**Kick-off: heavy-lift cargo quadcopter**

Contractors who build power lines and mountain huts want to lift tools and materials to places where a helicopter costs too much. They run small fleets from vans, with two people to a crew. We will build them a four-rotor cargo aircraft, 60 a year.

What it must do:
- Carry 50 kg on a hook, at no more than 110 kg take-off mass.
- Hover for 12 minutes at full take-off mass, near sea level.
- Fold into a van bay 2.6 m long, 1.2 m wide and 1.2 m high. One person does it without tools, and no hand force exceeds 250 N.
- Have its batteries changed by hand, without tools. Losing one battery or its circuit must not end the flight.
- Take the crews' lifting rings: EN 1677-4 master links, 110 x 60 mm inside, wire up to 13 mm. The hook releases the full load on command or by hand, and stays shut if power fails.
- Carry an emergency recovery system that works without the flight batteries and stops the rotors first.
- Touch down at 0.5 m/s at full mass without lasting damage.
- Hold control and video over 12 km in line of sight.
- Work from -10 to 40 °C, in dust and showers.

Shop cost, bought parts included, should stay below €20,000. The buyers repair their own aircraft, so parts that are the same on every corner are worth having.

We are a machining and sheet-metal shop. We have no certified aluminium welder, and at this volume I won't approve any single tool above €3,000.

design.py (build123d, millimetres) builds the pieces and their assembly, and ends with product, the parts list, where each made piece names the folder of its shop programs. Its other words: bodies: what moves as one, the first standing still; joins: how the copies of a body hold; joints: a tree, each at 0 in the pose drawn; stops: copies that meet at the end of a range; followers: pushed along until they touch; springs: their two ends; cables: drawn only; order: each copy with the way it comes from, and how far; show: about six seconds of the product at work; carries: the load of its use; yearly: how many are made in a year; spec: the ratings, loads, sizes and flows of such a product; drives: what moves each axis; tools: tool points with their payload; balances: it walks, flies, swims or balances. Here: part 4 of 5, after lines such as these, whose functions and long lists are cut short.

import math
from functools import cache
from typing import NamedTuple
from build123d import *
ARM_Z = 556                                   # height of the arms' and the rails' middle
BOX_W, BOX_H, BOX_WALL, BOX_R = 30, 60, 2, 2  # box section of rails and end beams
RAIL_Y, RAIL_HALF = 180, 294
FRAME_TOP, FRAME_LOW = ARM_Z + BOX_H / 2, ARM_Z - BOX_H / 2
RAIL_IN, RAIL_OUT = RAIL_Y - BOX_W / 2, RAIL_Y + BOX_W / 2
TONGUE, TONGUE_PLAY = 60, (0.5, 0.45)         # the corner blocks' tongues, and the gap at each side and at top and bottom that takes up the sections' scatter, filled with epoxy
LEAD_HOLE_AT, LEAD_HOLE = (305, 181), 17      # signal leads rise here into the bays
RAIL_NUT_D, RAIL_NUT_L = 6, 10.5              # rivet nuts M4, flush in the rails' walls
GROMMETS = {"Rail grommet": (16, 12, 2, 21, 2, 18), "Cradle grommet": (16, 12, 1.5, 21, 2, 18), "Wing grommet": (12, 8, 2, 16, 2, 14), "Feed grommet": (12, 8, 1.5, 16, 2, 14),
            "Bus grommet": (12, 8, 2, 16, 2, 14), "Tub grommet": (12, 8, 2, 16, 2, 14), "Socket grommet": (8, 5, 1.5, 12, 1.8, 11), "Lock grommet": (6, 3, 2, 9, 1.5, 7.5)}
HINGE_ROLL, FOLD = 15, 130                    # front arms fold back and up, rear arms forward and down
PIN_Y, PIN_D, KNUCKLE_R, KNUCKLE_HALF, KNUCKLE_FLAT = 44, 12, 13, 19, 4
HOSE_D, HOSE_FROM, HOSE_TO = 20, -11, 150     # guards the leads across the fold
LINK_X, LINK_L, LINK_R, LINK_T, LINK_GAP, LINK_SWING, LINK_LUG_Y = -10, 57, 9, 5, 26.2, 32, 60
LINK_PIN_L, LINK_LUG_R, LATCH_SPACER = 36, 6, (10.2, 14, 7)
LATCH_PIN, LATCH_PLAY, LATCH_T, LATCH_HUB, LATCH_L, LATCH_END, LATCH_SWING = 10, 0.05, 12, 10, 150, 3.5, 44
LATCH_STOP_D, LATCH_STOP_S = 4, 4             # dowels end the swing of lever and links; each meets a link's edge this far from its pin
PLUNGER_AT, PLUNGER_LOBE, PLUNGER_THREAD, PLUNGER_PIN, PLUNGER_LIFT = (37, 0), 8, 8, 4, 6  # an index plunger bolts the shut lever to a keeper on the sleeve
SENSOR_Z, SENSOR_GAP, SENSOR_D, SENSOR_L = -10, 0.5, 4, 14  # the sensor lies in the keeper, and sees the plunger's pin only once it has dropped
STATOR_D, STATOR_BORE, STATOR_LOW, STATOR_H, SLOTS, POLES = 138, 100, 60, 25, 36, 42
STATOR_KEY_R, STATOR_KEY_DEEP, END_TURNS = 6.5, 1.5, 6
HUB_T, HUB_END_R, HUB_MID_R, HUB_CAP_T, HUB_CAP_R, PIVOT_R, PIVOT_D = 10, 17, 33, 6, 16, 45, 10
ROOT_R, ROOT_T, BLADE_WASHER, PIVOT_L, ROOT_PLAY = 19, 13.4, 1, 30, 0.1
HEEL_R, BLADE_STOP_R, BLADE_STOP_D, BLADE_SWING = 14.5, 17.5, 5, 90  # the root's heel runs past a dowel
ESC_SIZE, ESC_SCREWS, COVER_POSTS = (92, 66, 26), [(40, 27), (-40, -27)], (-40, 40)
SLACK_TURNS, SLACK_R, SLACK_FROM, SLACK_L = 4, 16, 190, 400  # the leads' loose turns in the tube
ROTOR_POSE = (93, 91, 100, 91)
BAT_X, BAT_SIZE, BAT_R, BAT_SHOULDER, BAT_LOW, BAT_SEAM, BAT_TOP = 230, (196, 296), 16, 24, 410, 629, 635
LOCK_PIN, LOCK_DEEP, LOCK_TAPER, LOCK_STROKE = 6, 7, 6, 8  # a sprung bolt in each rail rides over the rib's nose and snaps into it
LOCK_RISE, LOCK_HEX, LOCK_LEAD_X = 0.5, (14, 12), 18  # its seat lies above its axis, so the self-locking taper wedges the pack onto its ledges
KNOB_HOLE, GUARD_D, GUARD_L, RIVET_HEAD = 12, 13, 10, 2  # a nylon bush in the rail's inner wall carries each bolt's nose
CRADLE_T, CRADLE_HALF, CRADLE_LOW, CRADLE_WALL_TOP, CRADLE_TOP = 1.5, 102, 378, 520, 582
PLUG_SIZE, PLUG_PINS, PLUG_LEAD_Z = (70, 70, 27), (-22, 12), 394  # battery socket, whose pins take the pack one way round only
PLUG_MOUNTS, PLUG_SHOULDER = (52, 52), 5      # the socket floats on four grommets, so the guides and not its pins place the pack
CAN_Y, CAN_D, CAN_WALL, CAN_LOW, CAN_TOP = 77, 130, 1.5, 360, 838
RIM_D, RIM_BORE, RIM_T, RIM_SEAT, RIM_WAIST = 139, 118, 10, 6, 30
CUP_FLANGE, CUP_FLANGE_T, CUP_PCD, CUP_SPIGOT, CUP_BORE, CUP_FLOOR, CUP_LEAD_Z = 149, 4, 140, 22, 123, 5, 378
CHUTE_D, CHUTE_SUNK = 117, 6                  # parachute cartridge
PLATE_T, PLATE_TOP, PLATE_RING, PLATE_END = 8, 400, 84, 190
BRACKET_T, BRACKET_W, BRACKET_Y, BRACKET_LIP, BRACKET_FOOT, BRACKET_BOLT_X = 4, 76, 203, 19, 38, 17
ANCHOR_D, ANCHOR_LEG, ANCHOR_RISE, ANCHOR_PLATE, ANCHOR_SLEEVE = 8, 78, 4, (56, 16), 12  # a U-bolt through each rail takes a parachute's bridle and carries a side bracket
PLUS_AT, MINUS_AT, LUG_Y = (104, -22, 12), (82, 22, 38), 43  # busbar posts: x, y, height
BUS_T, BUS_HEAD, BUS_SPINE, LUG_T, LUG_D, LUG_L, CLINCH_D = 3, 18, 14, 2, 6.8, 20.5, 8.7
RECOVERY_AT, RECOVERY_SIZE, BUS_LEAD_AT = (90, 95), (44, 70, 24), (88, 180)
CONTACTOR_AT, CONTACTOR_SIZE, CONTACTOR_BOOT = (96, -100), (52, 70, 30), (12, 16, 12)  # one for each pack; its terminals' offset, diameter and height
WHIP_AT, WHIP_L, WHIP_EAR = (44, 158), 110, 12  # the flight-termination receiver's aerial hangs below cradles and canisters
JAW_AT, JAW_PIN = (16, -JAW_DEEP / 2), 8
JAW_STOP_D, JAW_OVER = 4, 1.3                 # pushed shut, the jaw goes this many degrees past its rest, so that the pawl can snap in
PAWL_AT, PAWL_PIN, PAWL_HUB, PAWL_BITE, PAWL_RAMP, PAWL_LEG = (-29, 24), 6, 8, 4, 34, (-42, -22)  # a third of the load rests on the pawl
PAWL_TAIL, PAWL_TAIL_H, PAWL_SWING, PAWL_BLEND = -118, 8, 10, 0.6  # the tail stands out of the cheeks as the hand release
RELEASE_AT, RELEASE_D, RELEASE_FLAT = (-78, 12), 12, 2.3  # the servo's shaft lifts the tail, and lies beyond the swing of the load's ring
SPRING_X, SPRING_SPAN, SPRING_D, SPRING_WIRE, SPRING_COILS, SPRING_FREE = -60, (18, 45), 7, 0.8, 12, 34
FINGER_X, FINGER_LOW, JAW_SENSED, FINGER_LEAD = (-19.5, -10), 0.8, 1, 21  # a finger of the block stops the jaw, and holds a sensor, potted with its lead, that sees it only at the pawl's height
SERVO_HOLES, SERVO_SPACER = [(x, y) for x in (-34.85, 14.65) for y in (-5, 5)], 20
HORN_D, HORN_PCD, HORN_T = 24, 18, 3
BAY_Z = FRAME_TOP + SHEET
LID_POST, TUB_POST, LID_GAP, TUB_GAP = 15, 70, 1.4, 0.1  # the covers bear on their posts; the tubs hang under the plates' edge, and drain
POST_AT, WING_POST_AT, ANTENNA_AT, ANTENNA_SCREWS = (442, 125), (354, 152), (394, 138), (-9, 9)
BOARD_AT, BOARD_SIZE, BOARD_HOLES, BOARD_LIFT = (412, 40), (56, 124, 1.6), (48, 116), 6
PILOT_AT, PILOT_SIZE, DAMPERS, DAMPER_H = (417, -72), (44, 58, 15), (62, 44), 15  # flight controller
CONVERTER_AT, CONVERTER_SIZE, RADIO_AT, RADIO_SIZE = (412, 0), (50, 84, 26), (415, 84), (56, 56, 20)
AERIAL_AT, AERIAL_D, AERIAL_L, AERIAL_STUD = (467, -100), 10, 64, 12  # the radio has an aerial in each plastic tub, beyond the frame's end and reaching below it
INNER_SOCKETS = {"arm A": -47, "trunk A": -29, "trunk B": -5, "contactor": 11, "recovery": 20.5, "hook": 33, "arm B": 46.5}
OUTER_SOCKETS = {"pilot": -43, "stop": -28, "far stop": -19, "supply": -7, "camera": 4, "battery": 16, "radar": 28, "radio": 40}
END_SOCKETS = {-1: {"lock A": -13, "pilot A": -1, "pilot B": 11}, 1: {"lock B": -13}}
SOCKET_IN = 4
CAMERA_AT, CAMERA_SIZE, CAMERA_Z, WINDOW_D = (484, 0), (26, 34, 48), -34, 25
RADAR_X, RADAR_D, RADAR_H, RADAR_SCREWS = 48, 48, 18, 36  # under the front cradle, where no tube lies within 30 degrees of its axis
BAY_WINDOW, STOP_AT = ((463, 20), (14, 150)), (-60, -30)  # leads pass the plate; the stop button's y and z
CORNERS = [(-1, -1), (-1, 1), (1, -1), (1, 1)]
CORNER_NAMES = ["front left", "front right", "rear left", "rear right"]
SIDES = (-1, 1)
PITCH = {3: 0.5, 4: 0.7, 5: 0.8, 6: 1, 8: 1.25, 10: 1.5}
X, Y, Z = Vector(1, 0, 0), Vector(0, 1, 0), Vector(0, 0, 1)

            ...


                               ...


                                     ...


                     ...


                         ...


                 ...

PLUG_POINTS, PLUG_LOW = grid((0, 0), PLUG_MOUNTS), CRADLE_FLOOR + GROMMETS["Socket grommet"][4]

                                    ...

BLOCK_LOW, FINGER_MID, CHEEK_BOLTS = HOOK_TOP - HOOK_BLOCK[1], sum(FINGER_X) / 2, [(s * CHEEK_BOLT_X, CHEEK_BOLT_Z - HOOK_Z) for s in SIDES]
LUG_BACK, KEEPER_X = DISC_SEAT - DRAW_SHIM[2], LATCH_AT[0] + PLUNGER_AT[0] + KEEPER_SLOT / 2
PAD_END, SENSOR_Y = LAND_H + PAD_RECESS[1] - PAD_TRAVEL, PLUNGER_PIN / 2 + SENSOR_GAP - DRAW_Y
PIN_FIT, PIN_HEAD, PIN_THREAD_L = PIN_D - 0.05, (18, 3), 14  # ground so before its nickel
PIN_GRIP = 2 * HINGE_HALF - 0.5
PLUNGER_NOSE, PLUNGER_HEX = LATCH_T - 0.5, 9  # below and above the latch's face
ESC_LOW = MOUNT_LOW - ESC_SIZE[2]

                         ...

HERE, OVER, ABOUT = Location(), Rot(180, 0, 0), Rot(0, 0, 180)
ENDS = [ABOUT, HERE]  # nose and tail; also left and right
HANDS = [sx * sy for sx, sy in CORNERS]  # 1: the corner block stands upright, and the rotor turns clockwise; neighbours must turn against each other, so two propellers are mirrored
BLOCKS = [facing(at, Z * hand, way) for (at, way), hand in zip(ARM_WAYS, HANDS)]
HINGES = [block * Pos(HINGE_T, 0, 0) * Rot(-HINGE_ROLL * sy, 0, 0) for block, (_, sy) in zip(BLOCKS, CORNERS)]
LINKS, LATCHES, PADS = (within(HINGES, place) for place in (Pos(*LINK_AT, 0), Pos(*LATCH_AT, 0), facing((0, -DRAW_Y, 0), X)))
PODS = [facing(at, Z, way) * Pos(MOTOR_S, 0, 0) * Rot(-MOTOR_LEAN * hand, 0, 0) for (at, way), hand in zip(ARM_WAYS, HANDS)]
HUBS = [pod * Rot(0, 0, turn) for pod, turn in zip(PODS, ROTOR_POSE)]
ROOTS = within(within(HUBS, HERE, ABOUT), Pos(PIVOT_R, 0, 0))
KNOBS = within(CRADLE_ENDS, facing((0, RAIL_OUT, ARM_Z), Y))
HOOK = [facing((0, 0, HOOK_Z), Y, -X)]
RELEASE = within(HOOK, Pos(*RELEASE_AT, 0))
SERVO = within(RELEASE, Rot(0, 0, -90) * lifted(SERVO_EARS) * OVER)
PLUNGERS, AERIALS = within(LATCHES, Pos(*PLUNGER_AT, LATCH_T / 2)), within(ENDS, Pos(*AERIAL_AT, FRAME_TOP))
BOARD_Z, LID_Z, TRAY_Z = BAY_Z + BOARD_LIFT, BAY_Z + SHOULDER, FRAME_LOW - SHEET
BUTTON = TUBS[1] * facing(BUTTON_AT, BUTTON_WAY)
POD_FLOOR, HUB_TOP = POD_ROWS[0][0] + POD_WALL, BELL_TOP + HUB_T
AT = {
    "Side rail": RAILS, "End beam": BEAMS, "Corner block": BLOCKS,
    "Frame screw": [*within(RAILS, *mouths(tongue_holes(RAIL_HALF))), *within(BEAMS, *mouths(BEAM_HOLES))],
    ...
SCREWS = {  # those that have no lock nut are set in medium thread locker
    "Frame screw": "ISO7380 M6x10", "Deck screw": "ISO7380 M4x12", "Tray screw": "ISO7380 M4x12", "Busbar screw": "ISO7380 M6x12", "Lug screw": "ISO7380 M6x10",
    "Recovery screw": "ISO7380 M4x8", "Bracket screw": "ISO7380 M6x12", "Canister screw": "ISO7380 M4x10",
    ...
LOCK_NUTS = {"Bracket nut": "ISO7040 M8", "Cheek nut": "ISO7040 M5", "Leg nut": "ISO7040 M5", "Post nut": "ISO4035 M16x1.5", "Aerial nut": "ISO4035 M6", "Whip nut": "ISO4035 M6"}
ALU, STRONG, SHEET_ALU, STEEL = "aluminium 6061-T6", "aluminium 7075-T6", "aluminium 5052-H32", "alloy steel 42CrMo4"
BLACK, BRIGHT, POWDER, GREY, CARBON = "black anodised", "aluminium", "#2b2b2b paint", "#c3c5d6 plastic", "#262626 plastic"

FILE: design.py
MADE = {
    "Side rail": (ALU, BLACK), "End beam": (ALU, BLACK), "Corner block": (STRONG, BLACK), "Deck": (SHEET_ALU, BRIGHT), "Centre tray": (SHEET_ALU, BLACK),
    "Plus busbar": ("copper", "red paint"), "Minus busbar": ("copper", "black paint"), "Side bracket": (SHEET_ALU, "#77787a paint"), "Payload plate": (STRONG, BLACK),
    "Canister base": (ALU, BLACK), "Canister rim": (ALU, BRIGHT), "Hook block": (ALU, BLACK), "Hook cheek": (ALU, BLACK),
    "Hook jaw": (STEEL, "zinc steel"), "Hook shaft": (STEEL, "nickel"),
    "Cradle": (SHEET_ALU, BLACK), "Battery guide": ("acetal (POM)", "black plastic"),
    "Skid loop": (ALU, POWDER), "Brace": (ALU, POWDER), "Brace tee": (ALU, POWDER), "Leg socket": (ALU, BLACK),
    "Hinge base": (STRONG, BLACK), "Root sleeve": (STRONG, BLACK), "Hinge pin": (STEEL, "nickel"), "Latch": (STEEL, "black zinc steel"),
    "Motor mount": (STRONG, BLACK), "Clamp cap": (ALU, BLACK), "Heat sink": ("aluminium 6063-T6", BLACK), "Motor base": (ALU, BLACK), "Bearing spacer": (ALU, BRIGHT),
    "Bell": (STRONG, BLACK), "Motor shaft": (STEEL, "zinc steel"), "Retainer": ("stainless steel 303", "stainless steel"),
    "Hub plate": (STRONG, BRIGHT), "Hub cap": (STRONG, BRIGHT), "Pod cover": ("ASA", "#2b2b2b plastic"),
    "Nose plate": (SHEET_ALU, "#c3c5d6 paint"), "Tail plate": (SHEET_ALU, "#c3c5d6 paint"),
    "Nose lid": ("ASA", GREY), "Tail lid": ("ASA", GREY), "Nose tub": ("ASA", GREY), "Tail tub": ("ASA", GREY), "Hub board": ("FR4", "green"),
    "Blade bush": ("stainless steel 303", "stainless steel"), "Nose gasket": ("foam", "light grey rubber"), "Tail gasket": ("foam", "light grey rubber"),
    "Latch link": (STRONG, BLACK), "Thrust pad": (STEEL, "zinc steel"), "Hook pawl": (STEEL, "zinc steel"), "Pawl spring": ("stainless steel 304", "stainless steel")}


def thread(d, start, end, male=False, pitch=None): return {"male": male, "d": d, "pitch": pitch or PITCH[d], "from": list(start), "to": list(end)}
def tapped(d, points, top, low): return [thread(d, (*p, top), (*p, low)) for p in points]
def stud(d, top, low, pitch=None): return [thread(d, (0, 0, top), (0, 0, low), True, pitch)]
def bought(name, material, finish, grams, threads=None, **words): return {"bought": name, "material": material, "finish": finish, "grams": grams, **({"threads": threads} if threads else {}), **words}
def dowel(d, length, grams): return bought(f"hardened dowel pin {d} m6 x {length}, steel, ISO 8734", "hardened steel, 60 HRC", "steel", grams)
def shouldered(d, length, m, start, end, grams): return bought(f"shoulder screw {d} x {length}, M{m}, ISO 7379, 12.9", "alloy steel 12.9", "blackened steel", grams, stud(m, -start, -end))
def lined(size, grams): return bought(f"wrapped composite bush {size}, ISO 3547", "mild steel strip with sintered bronze and PTFE lining", "tin-plated steel", grams)
def dipole(use, grams): return bought(f"sealed {use} aerial, M6 stud, with coaxial lead", "PC over brass", "black plastic", grams, stud(6, AERIAL_STUD, 0))
def cased(name, grams, size): return bought(name, "aluminium", "dark grey paint", grams, tapped(4, module_screws(size), 0, -9))


AXIS = [(0, 0)]
PACK = "smart lithium battery pack 18S 68 V 32 Ah, with protection board, thermistors, fuse and switch"
MOTOR = "frameless outrunner motor kit, stator 138 x 25, 36 slots, 42 magnets, 68 V, 45 rpm/V, 10 kW peak"
ACTUATOR = "release servo 12 V 1.5 A, CAN, 4.4 N m (45 kg cm), steel gears, with round aluminium horn"
PLUNGER = "index plunger M8, pin 4, stroke 6, with knob and inner spring, stainless"
LOCK = "index plunger M10, tapered pin 6, stroke 8, inner spring 30 N, rest position, star grip 50, with position sensor 12 V PNP"
SENSOR = bought("inductive proximity sensor 4 mm, smooth barrel, 12 V, PNP normally open, 1.5 mm range", "stainless steel", "stainless steel", 1)
FLANGE_NUT = bought("flanged self-locking nut M8, ISO 7043", "steel", "zinc steel", 8, tapped(8, AXIS, 0, 9.2))
BLADE_RING = bought("composite thrust washer 13.2 x 28 x 1", "mild steel strip with sintered bronze and PTFE lining", "tin-plated steel", 3.4)
PUSH = "sealed latching stop switch 19 mm, two separate poles, 12 V 5 A, with nut"
BOUGHT = {
    "Rivet nut": bought("blind rivet nut M10, flat head, sheet 1-3.5, steel", "zinc steel", "zinc steel", 10.7, tapped(10, AXIS, -10, -20)),
    "Rail nut": bought("blind rivet nut M4, reduced head, sheet 0.5-3, steel", "zinc steel", "zinc steel", 1.1, tapped(4, AXIS, 4.5 - RAIL_NUT_L, -RAIL_NUT_L)),
    "Lock body": bought(LOCK, "stainless steel 303", "stainless steel", 24, stud(10, RIVET_HEAD, -BOX_W)), "Lock knob": bought(LOCK, "hardened stainless steel, with a pa6 grip", "black plastic", 48),
    "Stud guard": bought("nylon spacer 10.2 x 13 x 10", "pa6", "white plastic", 0.5),
    "Anchor": bought("U-bolt M8 with plate, 34 between legs, 78 long, A4, 20 kN", "stainless steel 316", "stainless steel", 98,
                     [thread(ANCHOR_D, (s * BRACKET_BOLT_X, 0, -BOX_H), (s * BRACKET_BOLT_X, 0, -ANCHOR_LEG), True) for s in SIDES]),
    "Anchor sleeve": bought("round spacer 8.4 x 12 x 60, aluminium", "aluminium", "aluminium", 9.3),
    "Deck seal": bought("V-ring seal VL 130, EPDM", "EPDM rubber", "black rubber", 16),
    **{name: bought(f"push-in rubber grommet with a tapered lip, for {'an' if hole == 8 else 'a'} {hole} mm hole, {hole} x {bore}, {panel} mm panel", "rubber", "black rubber", {6: 0.3, 8: 0.5, 12: 1, 16: 1.4}[hole], flexible=True)
       for name, (hole, bore, panel, *_) in GROMMETS.items()},
    **{f"{name} post": bought(f"insulated feed-through terminal M16 x 1.5, 250 A, {at[2]} high, with crimp barrel and boot", "copper in PA6-GF30", finish, 22 + at[2], [*stud(16, 0, -16, 1.5), *tapped(6, AXIS, at[2], at[2] - 11)])
       for name, at, finish in (("Plus", PLUS_AT, "red plastic"), ("Minus", MINUS_AT, "black plastic"))},
    "Cable lug": bought("bare ring terminal 10 mm2, M6", "copper, tinned", "tin", 3.6), "Lug nut": {"bought": "CLINCH M6"},
    "Recovery unit": cased("parachute trigger unit 12 V 2 W with backup cell, flight-termination receiver, aerial socket and two isolated cut-off outputs", 90, RECOVERY_SIZE),
    "Contactor": cased("solid-state DC contactor 100 V, 300 A steady, 600 A for 10 s, blocks both ways, soft start, control input 5 to 12 V 5 mA", 260, CONTACTOR_SIZE),
    "Whip aerial": dipole("868 MHz", 18), "Aerial": dipole("2.4 GHz", 10),
    "Canister tube": bought("carbon fibre tube 130 x 127, cut to length", "carbon fibre epoxy", CARBON, 400),
    "Parachute": bought("parachute cartridge, 4.6 m canopy with launcher, cap and 15 kN bridle", "ripstop nylon in a plastic sleeve", "#1c1e1c plastic", 950, tapped(8, AXIS, 0, 16)),
    "Hook bush": lined("12 x 14 x 6", 1.8), "Latch bush": lined("10 x 12 x 12", 3.1),
    "Jaw pin": dowel(JAW_PIN, 22, 8.7), "Jaw stop": dowel(JAW_STOP_D, 22, 2.2), "Pawl pin": dowel(PAWL_PIN, 22, 4.9), "Jaw sensor": SENSOR, "Latch sensor": SENSOR,
    "Servo case": bought(ACTUATOR, "aluminium", "black anodised", 75), "Servo horn": bought(ACTUATOR, "aluminium", "aluminium", 5, tapped(3, ring_of(HORN_PCD, 2, 90), 16.6, 16.6 - HORN_T)),
    "Servo post": bought("hex spacer M3 x 20 with stud, nickel brass", "brass", "nickel", 4.3, [*stud(3, 0, -6), *tapped(3, AXIS, SERVO_SPACER, SERVO_SPACER - 7.5)]),
    "Battery socket": bought("blind-mate battery socket 300 A, touch-proof, with pilot, fused auxiliary and data contacts", "silver-plated copper in PA6-GF30", "black plastic", 140, tapped(4, PLUG_POINTS, 0, 10)),
    "Socket screw": shouldered(5, PLUG_SHOULDER, 4, 1.5, 8, 3.3),
    "Battery case": bought(PACK, "lithium cells in an aluminium case", "#303030 paint", 11200), "Battery lid": bought(PACK, "aluminium", BRIGHT, 300),
    "Hinge bush": bought("wrapped bronze bush 12 x 14 x 12, flange 20, ISO 3547", "phosphor bronze", "bronze", 5.7),
    "Knuckle shim": bought("shim washer 12 x 18 x 0.2, DIN 988, stainless", "stainless steel", "stainless steel", 0.2),
    "Pin washer": bought("conical spring washer M8, DIN 6796", "spring steel", "zinc steel", 3.1), "Pin nut": FLANGE_NUT, "Blade nut": FLANGE_NUT,
    "Link pin": dowel(LATCH_PIN, LINK_PIN_L, 22), "Link stop": dowel(LATCH_STOP_D, LINK_PIN_L, 3.5), "Latch stop": dowel(LATCH_STOP_D, LINK_PIN_L, 3.5),
    "Latch spacer": bought("nylon spacer 10.2 x 14 x 7", "pa6", "black plastic", 0.6), "Pad washer": bought("large washer M5, 5.3 x 15 x 1, ISO 7093, A2", "stainless steel", "stainless steel", 1.2),
    "Disc springs": bought("six disc springs DIN 2093 A25, 25 x 12.2 x 1.5, in two nests of three", "spring steel", "zinc steel", 26),
    "Draw shim": bought("shim washer 12 x 18 x 1, DIN 988, stainless", "stainless steel", "stainless steel", 1.1),
    "Clock pin": {"bought": "ISO2338 4x8"}, "Blade stop": dowel(BLADE_STOP_D, 20, 3.1),
    "Plunger body": bought(PLUNGER, "stainless steel 303", "stainless steel", 7, stud(PLUNGER_THREAD, 0, -PLUNGER_NOSE)), "Plunger pin": bought(PLUNGER, "hardened stainless steel, with a pa6 knob", "black plastic", 4),
    "Arm tube": bought("carbon fibre tube 50 x 45, cut and drilled to length", "carbon fibre epoxy", CARBON, 415),
    "Stator core": bought(MOTOR, "electrical steel M270-35A", "grey paint", 700), "Stator winding": bought(MOTOR, "copper", "copper", 560),
    "Magnet ring": bought(MOTOR, "steel and neodymium", "blackened steel", 430),
    "Bearing outer": {"bought": "BEARING 6004"}, "Bearing inner": {"bought": "BEARING 6004"}, "Shim": bought("shim washer 20 x 26 x 1, steel", "steel", "steel", 1.7),
    "Bearing spring": bought("wave spring washer for bearing 6004, 41.6 x 35 x 0.5, 75 N", "spring steel", "bright steel", 1.6, flexible=True), "Creep ring": {"bought": "ORING 41.5x1.5"},
    **{f"Blade {hand}": bought(f"folding propeller blade 56 x 20 inch, {hand}", "carbon fibre epoxy on a foam core", "#333333 plastic", 220) for hand in ("CW", "CCW")},
    "Lower blade washer": BLADE_RING, "Upper blade washer": BLADE_RING, "Wave washer": bought("wave spring washer DIN 137 B, 13 x 24 x 1.2", "spring steel", "zinc steel", 3),
    "Blade bolt": shouldered(PIVOT_D, PIVOT_L, 8, 2.8, 13, 32.7),
    "Speed controller": bought("potted FOC speed controller 18S, 80 A steady, 200 A peak, CAN and PWM, finned case, screw terminals", "aluminium", "dark grey paint", 400, tapped(3, [(x, 0) for x in COVER_POSTS], ESC_LOW, ESC_LOW + 11)),
    "Arm light": bought("LED navigation light 12 V 1 W", "PC", "clear", 6),
    "Lid post": bought("hex spacer M4 x 15, tapped through, nickel brass", "brass", "nickel", 4, tapped(4, AXIS, LID_POST, 0)),
    "Wing post": bought("hex spacer M4 x 15 with stud, nickel brass", "brass", "nickel", 5, [*stud(4, 0, -8), *tapped(4, AXIS, LID_POST, 5)]),
    "Tub post": bought("hex spacer M4 x 70 with stud, aluminium", "aluminium", "aluminium", 8, [*stud(4, 0, -8), *tapped(4, AXIS, TUB_POST, 60)]),
    "Board post": {"bought": "STANDOFF M3x8"},
    "Converter": cased("DC-DC converter 40-90 V to 12 V 60 W, fused", 130, CONVERTER_SIZE), "Radio": cased("data and video link 12 V 8 W, 15 km, serial port, two aerial sockets with diversity", 80, RADIO_SIZE),
    "Camera": cased("pilot's camera 12 V 2 W", 45, CAMERA_SIZE), "Radar": bought("sealed radar altimeter 24 GHz 5 V 1 W", "PC", "dark grey plastic", 30, tapped(3, pair((0, 0), RADAR_SCREWS), 0, -9)),
    "Camera window": bought("glass window 25 x 2", "glass", "clear", 2.5),
    "Flight controller": bought("industrial flight controller 5 V 5 W, two power inputs, two CAN ports, serial port, two IMUs, barometer, compass and satellite receivers", "aluminium", "orange paint", 95),
    "Damper": bought("hollow ball damper 15 x 15 for 20 to 30 g, 0.15 N/mm, two M4 inserts", "silicone", "black rubber", 2.5, [*tapped(4, AXIS, 0, 5), *tapped(4, AXIS, DAMPER_H, DAMPER_H - 5)]),
    "Antenna": bought("helical satellite antenna 5 V", "PC", GREY, 25, tapped(3, [(x, 0) for x in ANTENNA_SCREWS], 0, 8)),
    "Stop button": bought(PUSH, "stainless steel 304", "stainless steel", 25, stud(19, 0, -16, 1)), "Button nut": bought(PUSH, "nickel brass", "nickel", 4.2, [thread(19, (0, 0, 0), (0, 0, 3), pitch=1)])}
PIECES = {**{name: {"folder": name.lower().replace(" ", "_"), "material": material, "finish": finish} for name, (material, finish) in MADE.items()}, **BOUGHT,
          **{name: {"bought": size, "finish": "blackened steel"} for name, size in {**SCREWS, **LOCK_NUTS}.items()}}
PIECES["Hinge pin"]["threads"] = stud(8, -PIN_GRIP - 2, -PIN_GRIP - PIN_THREAD_L)


def xyz(v): return [round(c, 4) for c in Vector(v)]
def spot(place, *point): return (place * Pos(*point)).position


def copies(name, k=0, of=1):
    """The copies of a piece, or the k-th of so many equal shares of them."""
    count = len(AT[name]) // of
    return [f"{name}-{k * count + i + 1}" for i in range(count)]


def one(name, k=0, of=1): return copies(name, k, of)[0]
def place_of(copy): return AT[copy.rpartition("-")[0]][int(copy.rpartition("-")[2]) - 1]
def blades(k): return copies("Blade CW" if HANDS[k] > 0 else "Blade CCW", k // 2, 2)


def joined(name, host, how):
    """Each copy of name to the copy of host that carries it."""
    return [[copy, copies(host)[i * len(AT[host]) // len(AT[name])], how] for i, copy in enumerate(copies(name))]


ARMS = list(enumerate(CORNER_NAMES))
ON_ARM = ["Root sleeve", "Hinge bush", "Thrust pad", "Disc springs", "Draw shim", "Pad washer", "Pad screw", "Latch sensor", "Arm tube", "Tube screw", "Motor mount", "Clamp cap", "Clamp screw",
          "Clock pin", "Heat sink", "Sink screw", "Motor base", "Motor screw", "Stator core", "Stator winding", "Bearing outer", "Bearing spring", "Creep ring", "Speed controller", "Controller screw",
          "Pod cover", "Cover screw", "Arm light"]
ON_ROTOR = ["Bell", "Magnet ring", "Motor shaft", "Bearing inner", "Bearing spacer", "Shim", "Retainer", "Retainer screw", "Hub plate", "Hub screw", "Hub cap",
            "Blade bush", "Lower blade washer", "Upper blade washer", "Wave washer", "Blade bolt", "Blade nut", "Blade stop"]
ON_LINK, ON_LATCH, ON_PACK = ["Latch link", "Link pin", "Latch spacer"], ["Latch", "Latch bush", "Latch stop", "Plunger body"], ["Battery case", "Battery lid"]
PACKS, KNOB_NAMES = ["front battery", "rear battery"], [f"{corner} knob" for corner in CORNER_NAMES]


def together(names, k=0, of=1): return [copy for name in names for copy in copies(name, k, of)]


BODIES = {"frame": copies("Side rail"), "hook": together(["Hook shaft", "Servo horn", "Horn screw"]), "hook pawl": copies("Hook pawl"), "hook jaw": copies("Hook jaw"),
          **{name: together(ON_PACK, k, 2) for k, name in enumerate(PACKS)}, **{name: copies("Lock knob", k, 4) for k, name in enumerate(KNOB_NAMES)}}
for k, corner in ARMS:
    BODIES |= {f"{corner} arm": together(ON_ARM, k, 4), f"{corner} link": together(ON_LINK, k, 4), f"{corner} latch": together(ON_LATCH, k, 4), f"{corner} plunger": copies("Plunger pin", k, 4),
               f"{corner} rotor": together(ON_ROTOR, k, 4), **{f"{corner} blade {i + 1}": [copy] for i, copy in enumerate(blades(k))}}

ON_BAY = [("Board post", "plate", "press"), ("Wing grommet", "plate", "snap"), ("Tub grommet", "tub", "snap")]
JOINS = [*([nut, copies("Side rail")[k % 2], "crimp"] for k, nut in enumerate(copies("Rivet nut"))), *joined("Rail nut", "Side rail", "crimp"),
         *joined("Rail grommet", "Side rail", "snap"), *joined("Bus grommet", "Side rail", "snap"), *joined("Lock grommet", "Side rail", "snap"),
         *joined("Cradle grommet", "Cradle", "snap"), *joined("Feed grommet", "Cradle", "snap"),
         *([copy, f"{end} {host}-1", how] for k, end in enumerate(("Nose", "Tail")) for name, host, how in ON_BAY for copy in copies(name, k, 2)),
         *([nut, f"{pole} busbar-1", "press"] for k, pole in enumerate(("Plus", "Minus")) for nut in copies("Lug nut", k, 2)), *joined("Blade stop", "Hub plate", "press"),
         *joined("Canister tube", "Canister base", "glue"), *joined("Deck seal", "Canister tube", "press"), *joined("Hook bush", "Hook cheek", "press"),
         *([pin, cheek, "press"] for pin in together(["Jaw pin", "Jaw stop", "Pawl pin"]) for cheek in copies("Hook cheek")), *joined("Jaw sensor", "Hook block", "glue"), *joined("Socket grommet", "Cradle", "snap"),
         *([guard, copies("Side rail")[k % 2], "glue"] for k, guard in enumerate(copies("Stud guard"))), *([f"{end} gasket-1", f"{end} plate-1", "glue"] for end in ("Nose", "Tail")),
         *joined("Corner block", "End beam", "glue"), *([block, copies("Side rail")[k % 2], "glue"] for k, block in enumerate(copies("Corner block"))),
         *joined("Brace tee", "Brace", "glue"), *([tee, copies("Skid loop")[k % 2], "glue"] for k, tee in enumerate(copies("Brace tee"))),
         *([pin, link, "press"] for k, _ in ARMS for pin in copies("Link pin", k, 4) for link in copies("Latch link", k, 4)), *joined("Link stop", "Hinge base", "press"),
         *joined("Latch sensor", "Root sleeve", "glue"), *joined("Hinge bush", "Root sleeve", "press"), *joined("Latch bush", "Latch", "press"), *joined("Latch stop", "Latch", "press"),
         *joined("Arm tube", "Root sleeve", "glue"), *joined("Clock pin", "Clamp cap", "press"), *joined("Arm tube", "Motor mount", "clamp"), *joined("Arm tube", "Clamp cap", "clamp"),
         *joined("Stator core", "Motor base", "glue"), *joined("Bearing outer", "Motor base", "press")[::2], *joined("Bearing inner", "Motor shaft", "press"),
         *joined("Motor shaft", "Bell", "press"), *joined("Magnet ring", "Bell", "glue"), *joined("Arm light", "Pod cover", "glue"), ["Camera window-1", "Nose tub-1", "glue"]]


def joint(name, on, place, axis, travel=None, kind="hinge", moves=None, **words):
    return {"name": name, "type": kind, "on": on, "moves": moves or name, "at": xyz(place.position), "axis": xyz(heading(place, axis)), **({"range": travel} if travel else {}), **words}


def stowed(k):
    """The rotor lies across its arm, and both blades point outward."""
    return {f"{CORNER_NAMES[k]} rotor": 90 - ROTOR_POSE[k], f"{CORNER_NAMES[k]} blade 1": -BLADE_SWING, f"{CORNER_NAMES[k]} blade 2": BLADE_SWING}


PACK_LIFT, HOOK_SWING = FRAME_TOP + 10 - BAT_LOW, 90
JOINTS = [joint("hook", "frame", RELEASE[0], Z, [0, HOOK_SWING]), joint("hook pawl", "frame", HOOK[0] * Pos(*PAWL_AT, 0), -Z, [0, PAWL_SWING]),
          joint("hook jaw", "frame", HOOK[0] * Pos(*JAW_AT, 0), Z, [-JAW_OVER, HOOK_SWING], after={"hook": HOOK_SWING}, holds_by="hand")]
STOPS = [{"joint": "hook jaw", "at": at, "between": ["Hook jaw-1", stop]} for at, stop in ((-JAW_OVER, "Hook block-1"), (HOOK_SWING, "Jaw stop-1"))]
FOLLOWERS = [{"joint": "hook pawl", "between": ["Hook pawl-1", "Hook shaft-1"], "toward": -1}]
SPRINGS = [{"copy": "Pawl spring-1", **{end: [body, xyz(spot(HOOK[0], SPRING_X, y, 0))] for end, body, y in zip(("from", "to"), ("hook pawl", "frame"), SPRING_SPAN)}}]

for k, corner in ARMS:
    arm, link, latch, rotor, plunger = (f"{corner} {body}" for body in ("arm", "link", "latch", "rotor", "plunger"))
    JOINTS += [joint(f"{corner} fold", "frame", HINGES[k] * Pos(0, PIN_Y, 0), Z, [0, FOLD], moves=arm, after={plunger: PLUNGER_LIFT, latch: LATCH_SWING, link: LINK_SWING, **stowed(k)},
                     holds_by=[one("Hinge bush", k, 4), one("Knuckle shim", k, 4)]),
               joint(link, "frame", LINKS[k], -Z, [0, LINK_SWING], after={plunger: PLUNGER_LIFT, latch: LATCH_SWING}, holds_by="hand"),
               joint(latch, link, LATCHES[k], -Z, [0, LATCH_SWING], after={plunger: PLUNGER_LIFT}, holds_by=[one("Plunger pin", k, 4), one("Root sleeve", k, 4)]),
               joint(plunger, latch, PLUNGERS[k], Z, [0, PLUNGER_LIFT], "slide", holds_by="hand"), joint(rotor, arm, HUBS[k], Z),
               *(joint(f"{corner} blade {i + 1}", rotor, ROOTS[2 * k + i], Z, [-BLADE_SWING, BLADE_SWING], holds_by=[copies("Wave washer", k, 4)[i], copy]) for i, copy in enumerate(blades(k))),
               joint(KNOB_NAMES[k], "frame", KNOBS[k], Z, [0, LOCK_STROKE], "slide", holds_by=[one("Lock body", k, 4), one("Lock knob", k, 4)])]
    STOPS += [*({"joint": f"{corner} fold", "at": at, "between": [one("Root sleeve", k, 4), one("Hinge base", k, 4)]} for at in (0, FOLD)),
              *({"joint": name, "at": at, "between": [one(moving, k, 4), one(fixed, k, 4)]} for name, at, moving, fixed in (
                  (latch, 0, "Latch", "Root sleeve"), (latch, LATCH_SWING, "Latch stop", "Latch link"), (link, 0, "Latch link", "Root sleeve"), (link, LINK_SWING, "Latch link", "Link stop"))),
              *({"joint": f"{corner} blade {i + 1}", "at": s * BLADE_SWING, "between": [copy, copies("Blade stop", k, 4)[i]]} for i, copy in enumerate(blades(k)) for s in SIDES)]
JOINTS += [joint(name, "frame", AT["Battery case"][k], Z, [0, PACK_LIFT], "slide", comes_out=True, holds_by="hand", after={knob: LOCK_STROKE for knob in KNOB_NAMES[2 * k:2 * k + 2]}) for k, name in enumerate(PACKS)]
DRIVES = [*({"joint": f"{corner} rotor", "by": [one("Stator core", k, 4), one("Magnet ring", k, 4)], "rated": 19, "peak": 38, "speed": 2250 * 6} for k, corner in ARMS),
          {"joint": "hook", "by": ["Servo case-1", "Servo horn-1"], "rated": 1.5, "peak": 4.4, "speed": 400}]


# ---------------------------------------------------------------- order of assembly
def put(names, way=Z, travel=30):
    """Steps for these copies, each coming along its own axis way; those that come the same way share a step."""
    steps = {}
    for copy in copies(names) if isinstance(names, str) else names:
        steps.setdefault(tuple(xyz(heading(place_of(copy), way))), []).append(copy)
    return [{"put": batch, "from": list(side), "travel": travel} for side, batch in steps.items()]


def unit(names, way=Z, travel=30): return [{"put": names, "from": xyz(heading(place_of(names[0]), way)), "travel": travel}]
def drive(name, k=0, of=1): return put(copies(name, k, of), Z, 5 + int(SCREWS[name].split("x")[1]) if name in SCREWS else 20)
def aside(name, steps, way, travel): return [{"group": name, "steps": steps}, {"put": [f"@{name}"], "from": xyz(way), "travel": travel}]


def frame_end(k):
    return [*put(copies("End beam", k, 2)), *(step for block, s in zip(copies("Corner block", k, 2), SIDES) for step in [{"put": [block], "from": xyz(Y * s), "travel": TONGUE + 10}])]


def rail_steps(k):
    return [*put(copies("Side rail", k, 2)), *put(copies("Rivet nut")[k::2]), *put(copies("Stud guard")[k::2], -Z), *put(copies("Rail nut", k, 2)), *put(together(["Rail grommet", "Bus grommet", "Lock grommet"], k, 2))]


def arm_steps(k):
    def own(name): return copies(name, k, 4)
    def fit(name, way=Z, travel=30): return put(own(name), way, travel)
    def screw(name): return drive(name, k, 4)
    corner, up = CORNER_NAMES[k], heading(PODS[k], Z)
    rings = list(zip(own("Bearing outer"), own("Bearing inner")))
    rotor = [*fit("Bell"), *fit("Motor shaft", Z, 85), *fit("Magnet ring", -Z)]
    motor = [*fit("Motor base"), *put(own("Creep ring")[:1], -Z), *unit(list(rings[0]), -Z), *fit("Bearing spacer", Z, 50), *fit("Bearing spring"), *put(own("Creep ring")[1:]), *unit(list(rings[1])),
             *unit(own("Stator core") + own("Stator winding"), Z, 50), *fit("Shim"),
             *aside(f"{corner} rotor set", rotor, up, 65), *fit("Retainer", -Z), *screw("Retainer screw"), *fit("Motor mount", -Z), *screw("Motor screw"),
             *fit("Speed controller", -Z), *screw("Controller screw")]
    arm = [*fit("Root sleeve"), *fit("Hinge bush"), *fit("Draw shim"), *fit("Disc springs"), *fit("Thrust pad"), *fit("Pad washer"), *screw("Pad screw"),
           *fit("Arm tube", X, 90), *screw("Tube screw"), *fit("Latch sensor"), *aside(f"{corner} cap set", [*fit("Clamp cap"), *fit("Clock pin", -Z)], -up, 40),
           *aside(f"{corner} motor set", motor, up, 40), *screw("Clamp screw"), *fit("Heat sink"), *screw("Sink screw"),
           *aside(f"{corner} cover set", [*fit("Pod cover"), *fit("Arm light", Z, 90)], -up, 100), *screw("Cover screw")]
    latch = [*fit("Link stop", Z, 40), *fit("Latch link"), *aside(f"{corner} lever set", [*fit("Latch"), *fit("Latch bush"), *fit("Latch stop", Z, 40), *fit("Latch spacer")], heading(HINGES[k], -Y), 40),
             *fit("Link pin", Z, 40), *unit(own("Plunger body") + own("Plunger pin"))]
    return [*fit("Hinge base", X, 20), *screw("Hinge screw"),
            *aside(f"{corner} arm set", arm, heading(HINGES[k], X), 50), *({"put": [shim], "from": xyz(heading(HINGES[k], Y)), "travel": 30} for shim in own("Knuckle shim")),
            *fit("Hinge pin", Z, 80), *fit("Pin washer"), *screw("Pin nut"), *latch]


def propeller_steps(k):
    def fit(name, travel=30): return put(copies(name, k, 4), Z, travel)
    steps = [*fit("Hub plate"), *fit("Blade stop"), *fit("Blade bush"), *fit("Lower blade washer"), *put(blades(k)), *fit("Wave washer"), *fit("Upper blade washer"), *fit("Hub cap"),
             *fit("Blade bolt", 50), *drive("Blade nut", k, 4)]
    return [*aside(f"{CORNER_NAMES[k]} propeller set", steps, heading(PODS[k], Z), 30), *fit("Hub screw", 45)]


def bay_steps(k):
    end = ("Nose", "Tail")[k]
    units = put(copies("Converter", k, 2) + (together(["Radio", "Camera"]) if end == "Nose" else []), -Z)
    pilot = [*put("Damper"), *drive("Damper screw", 0, 2), *put("Flight controller"), *drive("Damper screw", 1, 2)] if end == "Nose" else []
    plate = [*put(f"{end} plate"), *put(copies("Board post", k, 2), -Z), *put(copies("Wing grommet", k, 2)), *units, *drive(f"{end} unit screw"), *pilot, *put(copies("Hub board", k, 2)), *drive("Board screw", k, 2),
             *put(copies("Aerial", k, 2), -Z), *drive("Aerial nut", k, 2), *put(copies("Tub post", k, 2)), *put(copies("Lid post", k, 2))]
    fittings = put("Camera window") if end == "Nose" else [*put("Stop button", Z, 35), *put("Button nut", Z, 30)]
    lid = [*put("Nose lid"), *put("Antenna"), *drive("Antenna screw")] if end == "Nose" else put("Tail lid")
    return [*aside(f"{end} plate set", plate, Z, 80), *drive("Plate screw", k, 2), *put(copies("Wing post", k, 2)), *put(f"{end} gasket", Z, 50),
            *aside(f"{end} tub set", [*put(f"{end} tub"), *put(copies("Tub grommet", k, 2)), *fittings], -Z, 80), *drive("Tub screw", k, 2),
            *aside(f"{end} lid set", lid, Z, 50), *drive("Lid screw", k, 2)]


def cradle_steps(k):
    steps = [*put(copies("Cradle", k, 2)), *put(together(["Cradle grommet", "Feed grommet", "Socket grommet"], k, 2)), *put(copies("Battery guide", k, 2), X), *drive("Guide screw", k, 2),
             *put(copies("Battery socket", k, 2), Z, 210), *drive("Socket screw", k, 2), *([] if k else [*put("Radar", -Z), *drive("Radar screw")])]
    return [*aside(f"{PACKS[k]} cradle set", steps, -Z, 70), *drive("Cradle screw", k, 2)]


LOOP_STEPS = [[*put(copies("Skid loop", k, 2)), *put(copies("Brace tee")[k::2], Z, 380)] for k in (0, 1)]
GEAR_STEPS = [*LOOP_STEPS[0], *put("Brace", Z, 45), *aside("right loop set", LOOP_STEPS[1], Y, 45), *put("Leg socket", Z, 60), *drive("Leg bolt"), *drive("Leg nut")]
TRAY_STEPS = [*put("Centre tray"), *put(together(["Plus post", "Minus post"])), *drive("Post nut"), *put(together(["Recovery unit", "Contactor"]), -Z), *drive("Recovery screw"), *drive("Contactor screw"),
              *(step for k, pole in enumerate(("Plus", "Minus")) for step in aside(f"{pole} busbar set", [*put(f"{pole} busbar"), *put(copies("Lug nut", k, 2))], Z, 60)),
              *drive("Busbar screw")]
CHEEK_STEPS = [[*put(copies("Hook cheek", k, 2)), *put(copies("Hook bush", k, 2))] for k in (0, 1)]
HOOK_STEPS = [*CHEEK_STEPS[1], *put("Servo post"), *aside("servo set", [*unit(together(["Servo case", "Servo horn"])), *put("Hook shaft", -Z), *drive("Horn screw")], Y, 50), *drive("Servo screw"),
              *put("Hook pawl", Y, 80), *put("Pawl spring"), *aside("block set", [*put("Hook block"), *put("Jaw sensor", -Z)], Z, 60), *put("Hook jaw", -Z),
              *aside("cheek set", CHEEK_STEPS[0], -Y, 20), *put(together(["Jaw pin", "Jaw stop", "Pawl pin"]), -Z), *drive("Cheek bolt"), *drive("Cheek nut")]
PAYLOAD_STEPS = [*put("Payload plate"), *aside("hook set", HOOK_STEPS, -Z, 20), *drive("Hook screw"), *put("Canister base", Z, 50), *drive("Canister screw"),
                 *put("Whip aerial", -Z), *drive("Whip nut"), *put("Side bracket", -Z, 40), *drive("Bracket screw")]
ORDER = [*frame_end(0), *(step for k in (0, 1) for step in aside(f"rail set {k + 1}", rail_steps(k), X, TONGUE + 10)),
         *aside("rear end set", frame_end(1), X, TONGUE + 10), *drive("Frame screw"), *cradle_steps(0), *cradle_steps(1),
         *aside("tray set", TRAY_STEPS, -Z, 70), *drive("Tray screw"),
         *aside("payload set", PAYLOAD_STEPS, -Z, 170), *put("Anchor sleeve", Z, 70), *put("Anchor", Z, 90), *drive("Bracket nut"),
         *(step for k, _ in ARMS for step in arm_steps(k)), *aside("landing gear set", GEAR_STEPS, -Z, 40), *drive("Leg screw"), *bay_steps(0), *bay_steps(1),
         *put("Cable lug"), *drive("Lug screw"), *put("Deck", Z, 40), *drive("Deck screw"), *put("Canister tube", Z, 200), *put("Deck seal", Z, 260),
         *put("Parachute", Z, 480), *drive("Parachute screw"), *put("Canister rim"), *drive("Rim screw"),
         *(step for k, _ in ARMS for step in propeller_steps(k)),
         *(step for k in (0, 1) for step in unit(together(ON_PACK, k, 2), Z, PACK_LIFT)), *(step for k, _ in ARMS for step in unit(together(["Lock body", "Lock knob"], k, 4), Z, 50))]


# ---------------------------------------------------------------- cables
def lead(d, finish, *runs):
    """A cable in straight runs with round bends. A run is a body, a place, and points in that place's axes."""
    stops = [(body, spot(place, *p)) for body, place, *points in runs for p in points]
    ways = [(b - a).normalized() for (_, a), (_, b) in zip(stops, stops[1:])]
    through = [[*stops[0], ways[0]]]
    for (body, corner), come, go in zip(stops[1:], ways, ways[1:]):
        reach = max(3.3 * d * tan(come.get_angle(go) / 2), 2)
        through += [[body, corner - come * reach, come], [body, corner + go * reach, go]]
    return {"d": d, "finish": f"{finish} rubber", "through": [[body, xyz(p), xyz(way)] for body, p, way in [*through, [*stops[-1], ways[-1]]]]}


LEAD_Z, WINDOW_X, ESC_END, RAIL_RUN = BOARD_Z + BOARD_SIZE[2] + 2, BAY_WINDOW[0][0], -ESC_SIZE[0] / 2, RAIL_Y + 3
SOCKETS_AT = {**{name: (SOCKET_IN - BOARD_SIZE[0] / 2, y) for name, y in INNER_SOCKETS.items()}, **{name: (BOARD_SIZE[0] / 2 - SOCKET_IN, y) for name, y in OUTER_SOCKETS.items()},
              **{name: (x, s * (BOARD_SIZE[1] / 2 - SOCKET_IN)) for s, edge in END_SOCKETS.items() for name, x in edge.items()}}


class Way(NamedTuple):
    """A lead's diameter, its lane under the lid, its place in the wing's grommet, and its height over the rail's middle."""
    d: float
    lane: float
    dx: float
    dy: float
    z: float


ARM_WAY, TRUNK_WAY, HOOK_WAY, STOP_WAY, LOCK_WAY = Way(3, 0, -2.3, -0.9, 0), Way(4, 7, 0, 2, 10), Way(3, 4.5, 2.3, -0.9, 14), Way(2.5, 2, 0, -2.75, -10), Way(1.5, 9, 0, -0.75, 4)


def socket_at(name): return BOARD_AT[0] + SOCKETS_AT[name][0], BOARD_AT[1] + SOCKETS_AT[name][1], LEAD_Z


def into_socket(name, way):
    x, y, z = socket_at(name)
    turn = y + sum(14 * s for s, edge in END_SOCKETS.items() if name in edge)
    return [(362 + way.lane, turn, z), *([(x, turn, z)] if turn != y else []), (x, y, z)]


def through_wing(side, way):
    """From inside a corner block, up through its hole and under the lid's wing."""
    x, y = LEAD_HOLE_AT[0] + way.dx, side * (LEAD_HOLE_AT[1] + way.dy)
    return [(x, y, ARM_Z + way.z), (x, y, LEAD_Z), (328 + way.lane, side * (162 + way.lane), LEAD_Z), (344 + way.lane / 3, side * 138, LEAD_Z)]


def from_the_rail(side, way): return [(270, side * (RAIL_Y + 9), ARM_Z + way.z), *through_wing(side, way)]


def slack(k, phase):
    """Loose turns in the arm's tube."""
    up, steps = heading(HINGES[k].inverse() * PODS[k], Z), 6 * SLACK_TURNS
    twist = 360 * SLACK_TURNS + math.degrees(math.atan2(up.Z, up.Y))
    return [(SLACK_FROM + SLACK_L * i / steps, *polar(SLACK_R, phase + twist * i / steps)) for i in range(steps + 1)]


def arm_leads(k):
    (sx, sy), hand, arm, end = CORNERS[k], HANDS[k], f"{CORNER_NAMES[k]} arm", ENDS[k // 2]
    def frame(*points): return "frame", HERE, *(flip(Vector(p), sx, sy) for p in points)
    letter = "B" if hand > 0 else "A"
    power = [lead(7, colour, frame((post[0], LUG_Y + LUG_L, bus_z(post)), (post[0], RAIL_RUN, bus_z(post)), (244, RAIL_RUN, bus_z(post)),
                                   (268, RAIL_Y, ARM_Z + 4.5 * s), (298, 170.5, ARM_Z + 4.5 * s)),
                  ("frame", BLOCKS[k], (-30, 0, 4.5 * s * hand)), (arm, HINGES[k], (35, 0, 4.5 * s * hand), (HOSE_TO, 0, 4.5 * s * hand), *slack(k, 50 * s * hand)),
                  (arm, PODS[k], (-120, -9 * s * hand, 10), (ESC_END, -9 * s * hand, 10))) for post, s, colour in ((PLUS_AT, -1, "red"), (MINUS_AT, 1, "black"))]
    signal = lead(3, "grey", (arm, PODS[k], (ESC_END, 0, 17), (-120, 0, 17)), (arm, HINGES[k], *reversed(slack(k, 0)), (HOSE_TO, 6, 0), (35, 6, 0)),
                  ("frame", BLOCKS[k], (-26, 6, 0)), ("frame", end, *through_wing(hand, ARM_WAY), *into_socket(f"arm {letter}", ARM_WAY)))
    # The latch sensor's lead is taped along the tube's wall, and joins the signal lead in the controller's plug.
    sensor = lead(1.5, "black", (arm, HINGES[k], (KEEPER_X, SENSOR_Y + SENSOR_L, SENSOR_Z), *((x, -18.3, SENSOR_Z) for x in (KEEPER_X, SLACK_FROM + SLACK_L + 40))),
                  (arm, PODS[k], (-100, 3, 20), (ESC_END, 3, 20)))
    x, y = BAT_X + LOCK_LEAD_X, RAIL_OUT + RIVET_HEAD + LOCK_HEX[1] / 2
    lock = lead(LOCK_WAY.d, "black", frame((BAT_X + LOCK_HEX[0] / 2, y, ARM_Z), (x, y, ARM_Z), (x, RAIL_Y + 7.5, ARM_Z)),
                ("frame", end, *from_the_rail(hand, LOCK_WAY), *into_socket(f"lock {letter}", LOCK_WAY)))
    # A corrugated conduit, bonded in the hinge base and tied to the leads at its other end. It slides in the sleeve, spans the open fold, and pushes the leads back as the arm shuts.
    hose = lead(HOSE_D, "black", ("frame", HINGES[k], (HOSE_FROM, 0, 0)), (arm, HINGES[k], (35, 0, 0), (HOSE_TO, 0, 0)))
    phases = [lead(6, "black", (arm, PODS[k], (x, ESC_SIZE[1] / 2, 18), (x, 58, 18), (x, 58, STATOR_LOW - END_TURNS))) for x in (-10, 0, 10)]
    return [*power, signal, hose, sensor, lock, *phases, lead(2, "black", (arm, PODS[k], (0, 0, ESC_LOW), (0, 0, POD_FLOOR + 6)))]


def pack_leads(k):
    s, end, low = SIDES[k], ENDS[k], FRAME_TOP - CONVERTER_SIZE[2]
    def main(colour, *points): return lead(11, colour, ("frame", HERE, *(flip(Vector(p), s) for p in points)))
    (x, y), boot, socket, post = CONTACTOR_AT, CONTACTOR_LOW - CONTACTOR_BOOT[2], BAT_X - PLUG_SIZE[0] / 2, FRAME_LOW - 16
    inlet, outlet = x - CONTACTOR_BOOT[0], x + CONTACTOR_BOOT[0]
    mains = [main("red", (socket, PLUS_AT[1], PLUG_LEAD_Z), (inlet, PLUS_AT[1], PLUG_LEAD_Z), (inlet, y, boot - 40), (inlet, y, boot)),
             main("red", (outlet, y, boot), (outlet, y, boot - 40), (*PLUS_AT[:2], boot - 40), (*PLUS_AT[:2], post)),
             main("black", (socket, MINUS_AT[1], PLUG_LEAD_Z), (*MINUS_AT[:2], PLUG_LEAD_Z), (*MINUS_AT[:2], post))]
    control = to_the_centre(end, -s, "contactor", STOP_WAY, BUS_LEAD_AT[0], (s * BUS_LEAD_AT[0], -BUS_LEAD_AT[1], CONTACTOR_LOW + 10), (s * BUS_LEAD_AT[0], y - CONTACTOR_SIZE[1] / 2, CONTACTOR_LOW + 10))
    def to_the_tub(y): return (BAT_X + PLUG_SIZE[0] / 2, y, PLUG_LEAD_Z), (RISER_X, y, PLUG_LEAD_Z), (RISER_X, y, UNDER_TUB), (CONVERTER_AT[0], y, UNDER_TUB)
    return [*mains, control, lead(4, "black", ("frame", end, *to_the_tub(-1.8), (CONVERTER_AT[0], -1.8, low))), from_below(end, "battery", *to_the_tub(2), (CONVERTER_AT[0], 2, low - 16)),
            from_below(end, "supply", (CONVERTER_AT[0] + CONVERTER_SIZE[0] / 2, socket_at("supply")[1], FRAME_TOP - 16))]


def from_below(end, socket, *start, d=3):
    """From a unit in a tub, up through the bay plate's window, to a socket on the hub board."""
    x, y, z = socket_at(socket)
    return lead(d, "black", ("frame", end, *start, (WINDOW_X, y, start[-1][2]), (WINDOW_X, y, z), (x, y, z)))


def to_the_centre(end, side, socket, way, x, *rest):
    """From a hub board, along a rail and down through its bus grommet."""
    y = side * (RAIL_Y + 9)
    return lead(way.d, "grey", ("frame", end, *reversed([*from_the_rail(side, way), *into_socket(socket, way)]), (130, y, ARM_Z + way.z), (x, y, ARM_Z - 8), (x, side * BUS_LEAD_AT[1], ARM_Z - 18)),
                ("frame", HERE, *rest))


def trunk(start, end):
    def half(side, socket): return [*from_the_rail(side, TRUNK_WAY), *into_socket(socket, TRUNK_WAY)]
    return lead(TRUNK_WAY.d, "grey", ("frame", start, *reversed(half(-1, "trunk A"))), ("frame", end, *half(1, "trunk B")))


def to_the_pilot(socket):
    x, y, z = socket_at(socket)
    face = PILOT_AT[1] + PILOT_SIZE[1] / 2
    return lead(3, "black", ("frame", ABOUT, (x, y, z), (x, y - 9, z), (x, face + 8, PILOT_Z), (x, face, PILOT_Z)))


def from_the_radio(y, x, z): return (RADIO_AT[0] + RADIO_SIZE[0] / 2, y, FRAME_TOP - 14), (x, y, FRAME_TOP - 14), (x, y, z)


def bridle(side):
    """Flat webbing, from a canopy over the rim and down behind its canister to the anchor in the rail."""
    x, y, over, deck = RIM_D / 2 + 6, side * CAN_Y, CAN_TOP + 3, BAY_Z + 2
    return lead(2, "black", ("frame", HERE, (45, y, CAN_TOP - CHUTE_SUNK - 2), (45, y, over), (x, y, over), (x, y, deck), (x, side * 140, deck), (0, side * (RAIL_IN - 2), deck + 6),
                             (0, side * RAIL_Y, FRAME_TOP + ANCHOR_RISE + BRACKET_BOLT_X - ANCHOR_D / 2 - 1)))


RECOVERY_LOW, CONTACTOR_LOW, PILOT_Z, AERIAL_Z = TRAY_Z - RECOVERY_SIZE[2], TRAY_Z - CONTACTOR_SIZE[2], BAY_Z + DAMPER_H + 9, FRAME_TOP + AERIAL_STUD - 3
BUTTON_BACK, SERVO_BACK, PILOT_SIDE = spot(BUTTON, 0, 0, -28), spot(SERVO[0], 0, 0, -26.7), PILOT_AT[0] + PILOT_SIZE[0] / 2
BUS_X, HOOK_X, RISER_X, UNDER_TUB = BUS_LEAD_AT[0] + 2, BUS_LEAD_AT[0] - 2, BAT_X + CRADLE_HALF + 16, 497
RECOVERY_Y, RECOVERY_Z = RECOVERY_AT[1] + RECOVERY_SIZE[1] / 2, RECOVERY_LOW + 10
# 68 V rail: two packs in parallel, 215 A in hover and 600 A for seconds, each behind its own fuse, switch and contactor; either pack alone carries the hover. 35 mm2 leads run from
#   the sockets to the busbars, and a 10 mm2 pair through each arm to the terminals of its speed controller (80 A, 200 A peak), which feeds its motor by three phase leads and its light by a 12 V pair.
# 12 V rail, 3 A: each pack's fused auxiliary contact feeds the converter in its bay. Each hub board takes both converters through diodes, the far one by a trunk lead, so either pack
#   keeps all alive. Every branch has a resettable fuse. Nose: radio (1 A), camera (0.35 A). Tail: the hook's servo and jaw sensor (1.5 A). Both: four sensors (0.1 A), the recovery unit (0.35 A).
# 5 V rails, 2 A each: each hub board's regulator. The nose's feeds the radar (0.35 A) and the flight controller's first input (1.5 A), the tail's its second, by the left trunk lead.
# Signals: the radio has a serial lead of its own to the flight controller. The drive CAN bus (250 kbit/s, which bears the arms' 1.4 m stubs; right trunk lead) reaches only the speed controllers,
#   and each arm has a PWM line in reserve. The equipment CAN bus (left trunk lead) reaches the packs' data contacts, the radar, the servo and the recovery unit, and passes no hinge.
#   The jaw sensor has a line of its own. Each board feeds its two latch sensors and two battery locks side by side and joins their outputs through diodes, so a plunger that hasn't dropped, or a broken wire, bars arming.
# Stop: a contactor conducts while its own board's loop is closed, through one pole of the stop button and the pilot contacts of its battery socket. The two loops share no feed, wire or plug,
#   so one fault opens one contactor and the aircraft flies on. The button, or the recovery unit's two outputs before it fires the canopies, open both and leave the drives without power.
#   A socket without its pack is cut off from the busbars. The recovery unit reports both loops over CAN, and arming needs both.
# The leads end in keyed plugs or ring terminals and are tied beside their grommets; plugs and ties are left out
CABLES = [
    *(cable for k, _ in ARMS for cable in arm_leads(k)), *pack_leads(0), *pack_leads(1), *map(bridle, SIDES), trunk(HERE, ABOUT), trunk(ABOUT, HERE),
    to_the_centre(HERE, 1, "recovery", STOP_WAY, BUS_X, (BUS_X, BUS_LEAD_AT[1], RECOVERY_Z), (BUS_X, RECOVERY_Y, RECOVERY_Z)),
    to_the_centre(ABOUT, -1, "recovery", STOP_WAY, BUS_X, (-BUS_X, BUS_LEAD_AT[1], RECOVERY_Z), (-BUS_X, 152, RECOVERY_Z), (76, 152, RECOVERY_Z), (76, RECOVERY_Y, RECOVERY_Z)),
    to_the_centre(HERE, 1, "hook", HOOK_WAY, HOOK_X, (HOOK_X, BUS_LEAD_AT[1], SERVO_BACK.Z), (SERVO_BACK.X, SERVO_BACK.Y + 40, SERVO_BACK.Z), SERVO_BACK),
    lead(1.5, "black", ("frame", HOOK[0], (FINGER_MID, JAW_SENSED + SENSOR_L, 0), (FINGER_MID, FINGER_LEAD, 0), (FINGER_MID, FINGER_LEAD, 20), (-45, FINGER_LEAD, 45), (RELEASE_AT[0] + 10, FINGER_LEAD, 45))),
    lead(2.5, "black", ("frame", HERE, (76, 120, RECOVERY_LOW), (76, 120, 460), (*WHIP_AT, 430), (*WHIP_AT, PLATE_TOP - PLATE_T + AERIAL_STUD))),
    lead(3, "yellow", ("frame", HERE, (RECOVERY_AT[0], CAN_Y, RECOVERY_LOW), (RECOVERY_AT[0], CAN_Y, CUP_LEAD_Z), (CHUTE_D / 2, CAN_Y, CUP_LEAD_Z))),
    lead(3, "yellow", ("frame", HERE, (100, 68, RECOVERY_LOW), (100, 68, CUP_LEAD_Z), (100, -CAN_Y, CUP_LEAD_Z), (CHUTE_D / 2, -CAN_Y, CUP_LEAD_Z))),
    from_below(ABOUT, "radio", (RADIO_AT[0] + RADIO_SIZE[0] / 2, socket_at("radio")[1], FRAME_TOP - 14)),
    lead(3, "black", ("frame", ABOUT, *from_the_radio(60, WINDOW_X - 2, PILOT_Z - 5), (454, PILOT_AT[1], PILOT_Z), (PILOT_SIDE, PILOT_AT[1], PILOT_Z))),
    lead(2.5, "black", ("frame", ABOUT, *from_the_radio(73, WINDOW_X + 4, AERIAL_Z), (AERIAL_AT[0], AERIAL_AT[1] + 3, AERIAL_Z))),
    lead(2.5, "black", ("frame", ABOUT, *from_the_radio(88, WINDOW_X, LEAD_Z), (446, 116, LEAD_Z), (366, 116, LEAD_Z), *reversed(from_the_rail(1, HOOK_WAY))),
         ("frame", HERE, *from_the_rail(-1, HOOK_WAY), (380, AERIAL_AT[1], LEAD_Z), (AERIAL_AT[0] - 3, AERIAL_AT[1], AERIAL_Z))),
    from_below(ABOUT, "radar", (BAT_X + RADAR_X + RADAR_D / 2, 0, CRADLE_LOW - 5), *((BAT_X + CRADLE_HALF + 4, 14, z) for z in (CRADLE_LOW - 3, UNDER_TUB - 5)),
               *((CONVERTER_AT[0] + 2.6, 0.9, z) for z in (UNDER_TUB - 5, FRAME_TOP - 52)), d=2.5),
    from_below(ABOUT, "camera", (CAMERA_AT[0] - CAMERA_SIZE[0] / 2, 0, FRAME_TOP - 36), (WINDOW_X - 6, 0, FRAME_TOP - 36)),
    *(from_below(HERE, socket, *(xyz(BUTTON_BACK + Vector(p) + Z * 3 * s) for p in ((0, 0, 0), (-14, 0, 0), (-14, 40, -8)))) for socket, s in (("stop", 1), ("far stop", -1))),
    to_the_pilot("pilot A"), to_the_pilot("pilot B"),
    lead(3, "black", ("frame", ABOUT, socket_at("pilot"), (450, *socket_at("pilot")[1:]), (450, PILOT_AT[1] + 10, PILOT_Z), (PILOT_SIDE, PILOT_AT[1] + 10, PILOT_Z))),
    *(lead(2, "black", ("frame", ABOUT, (ANTENNA_AT[0], s * ANTENNA_AT[1], LID_Z), (ANTENNA_AT[0], s * ANTENNA_AT[1], BAY_Z + 6), (372, s * 108, BAY_Z + 6),
                        (372, PILOT_AT[1] + 8 * s, PILOT_Z), (PILOT_AT[0] - PILOT_SIZE[0] / 2, PILOT_AT[1] + 8 * s, PILOT_Z))) for s in SIDES)]


def spun(turns): return {f"{corner} rotor": -HANDS[k] * 360 * turns for k, corner in ARMS}
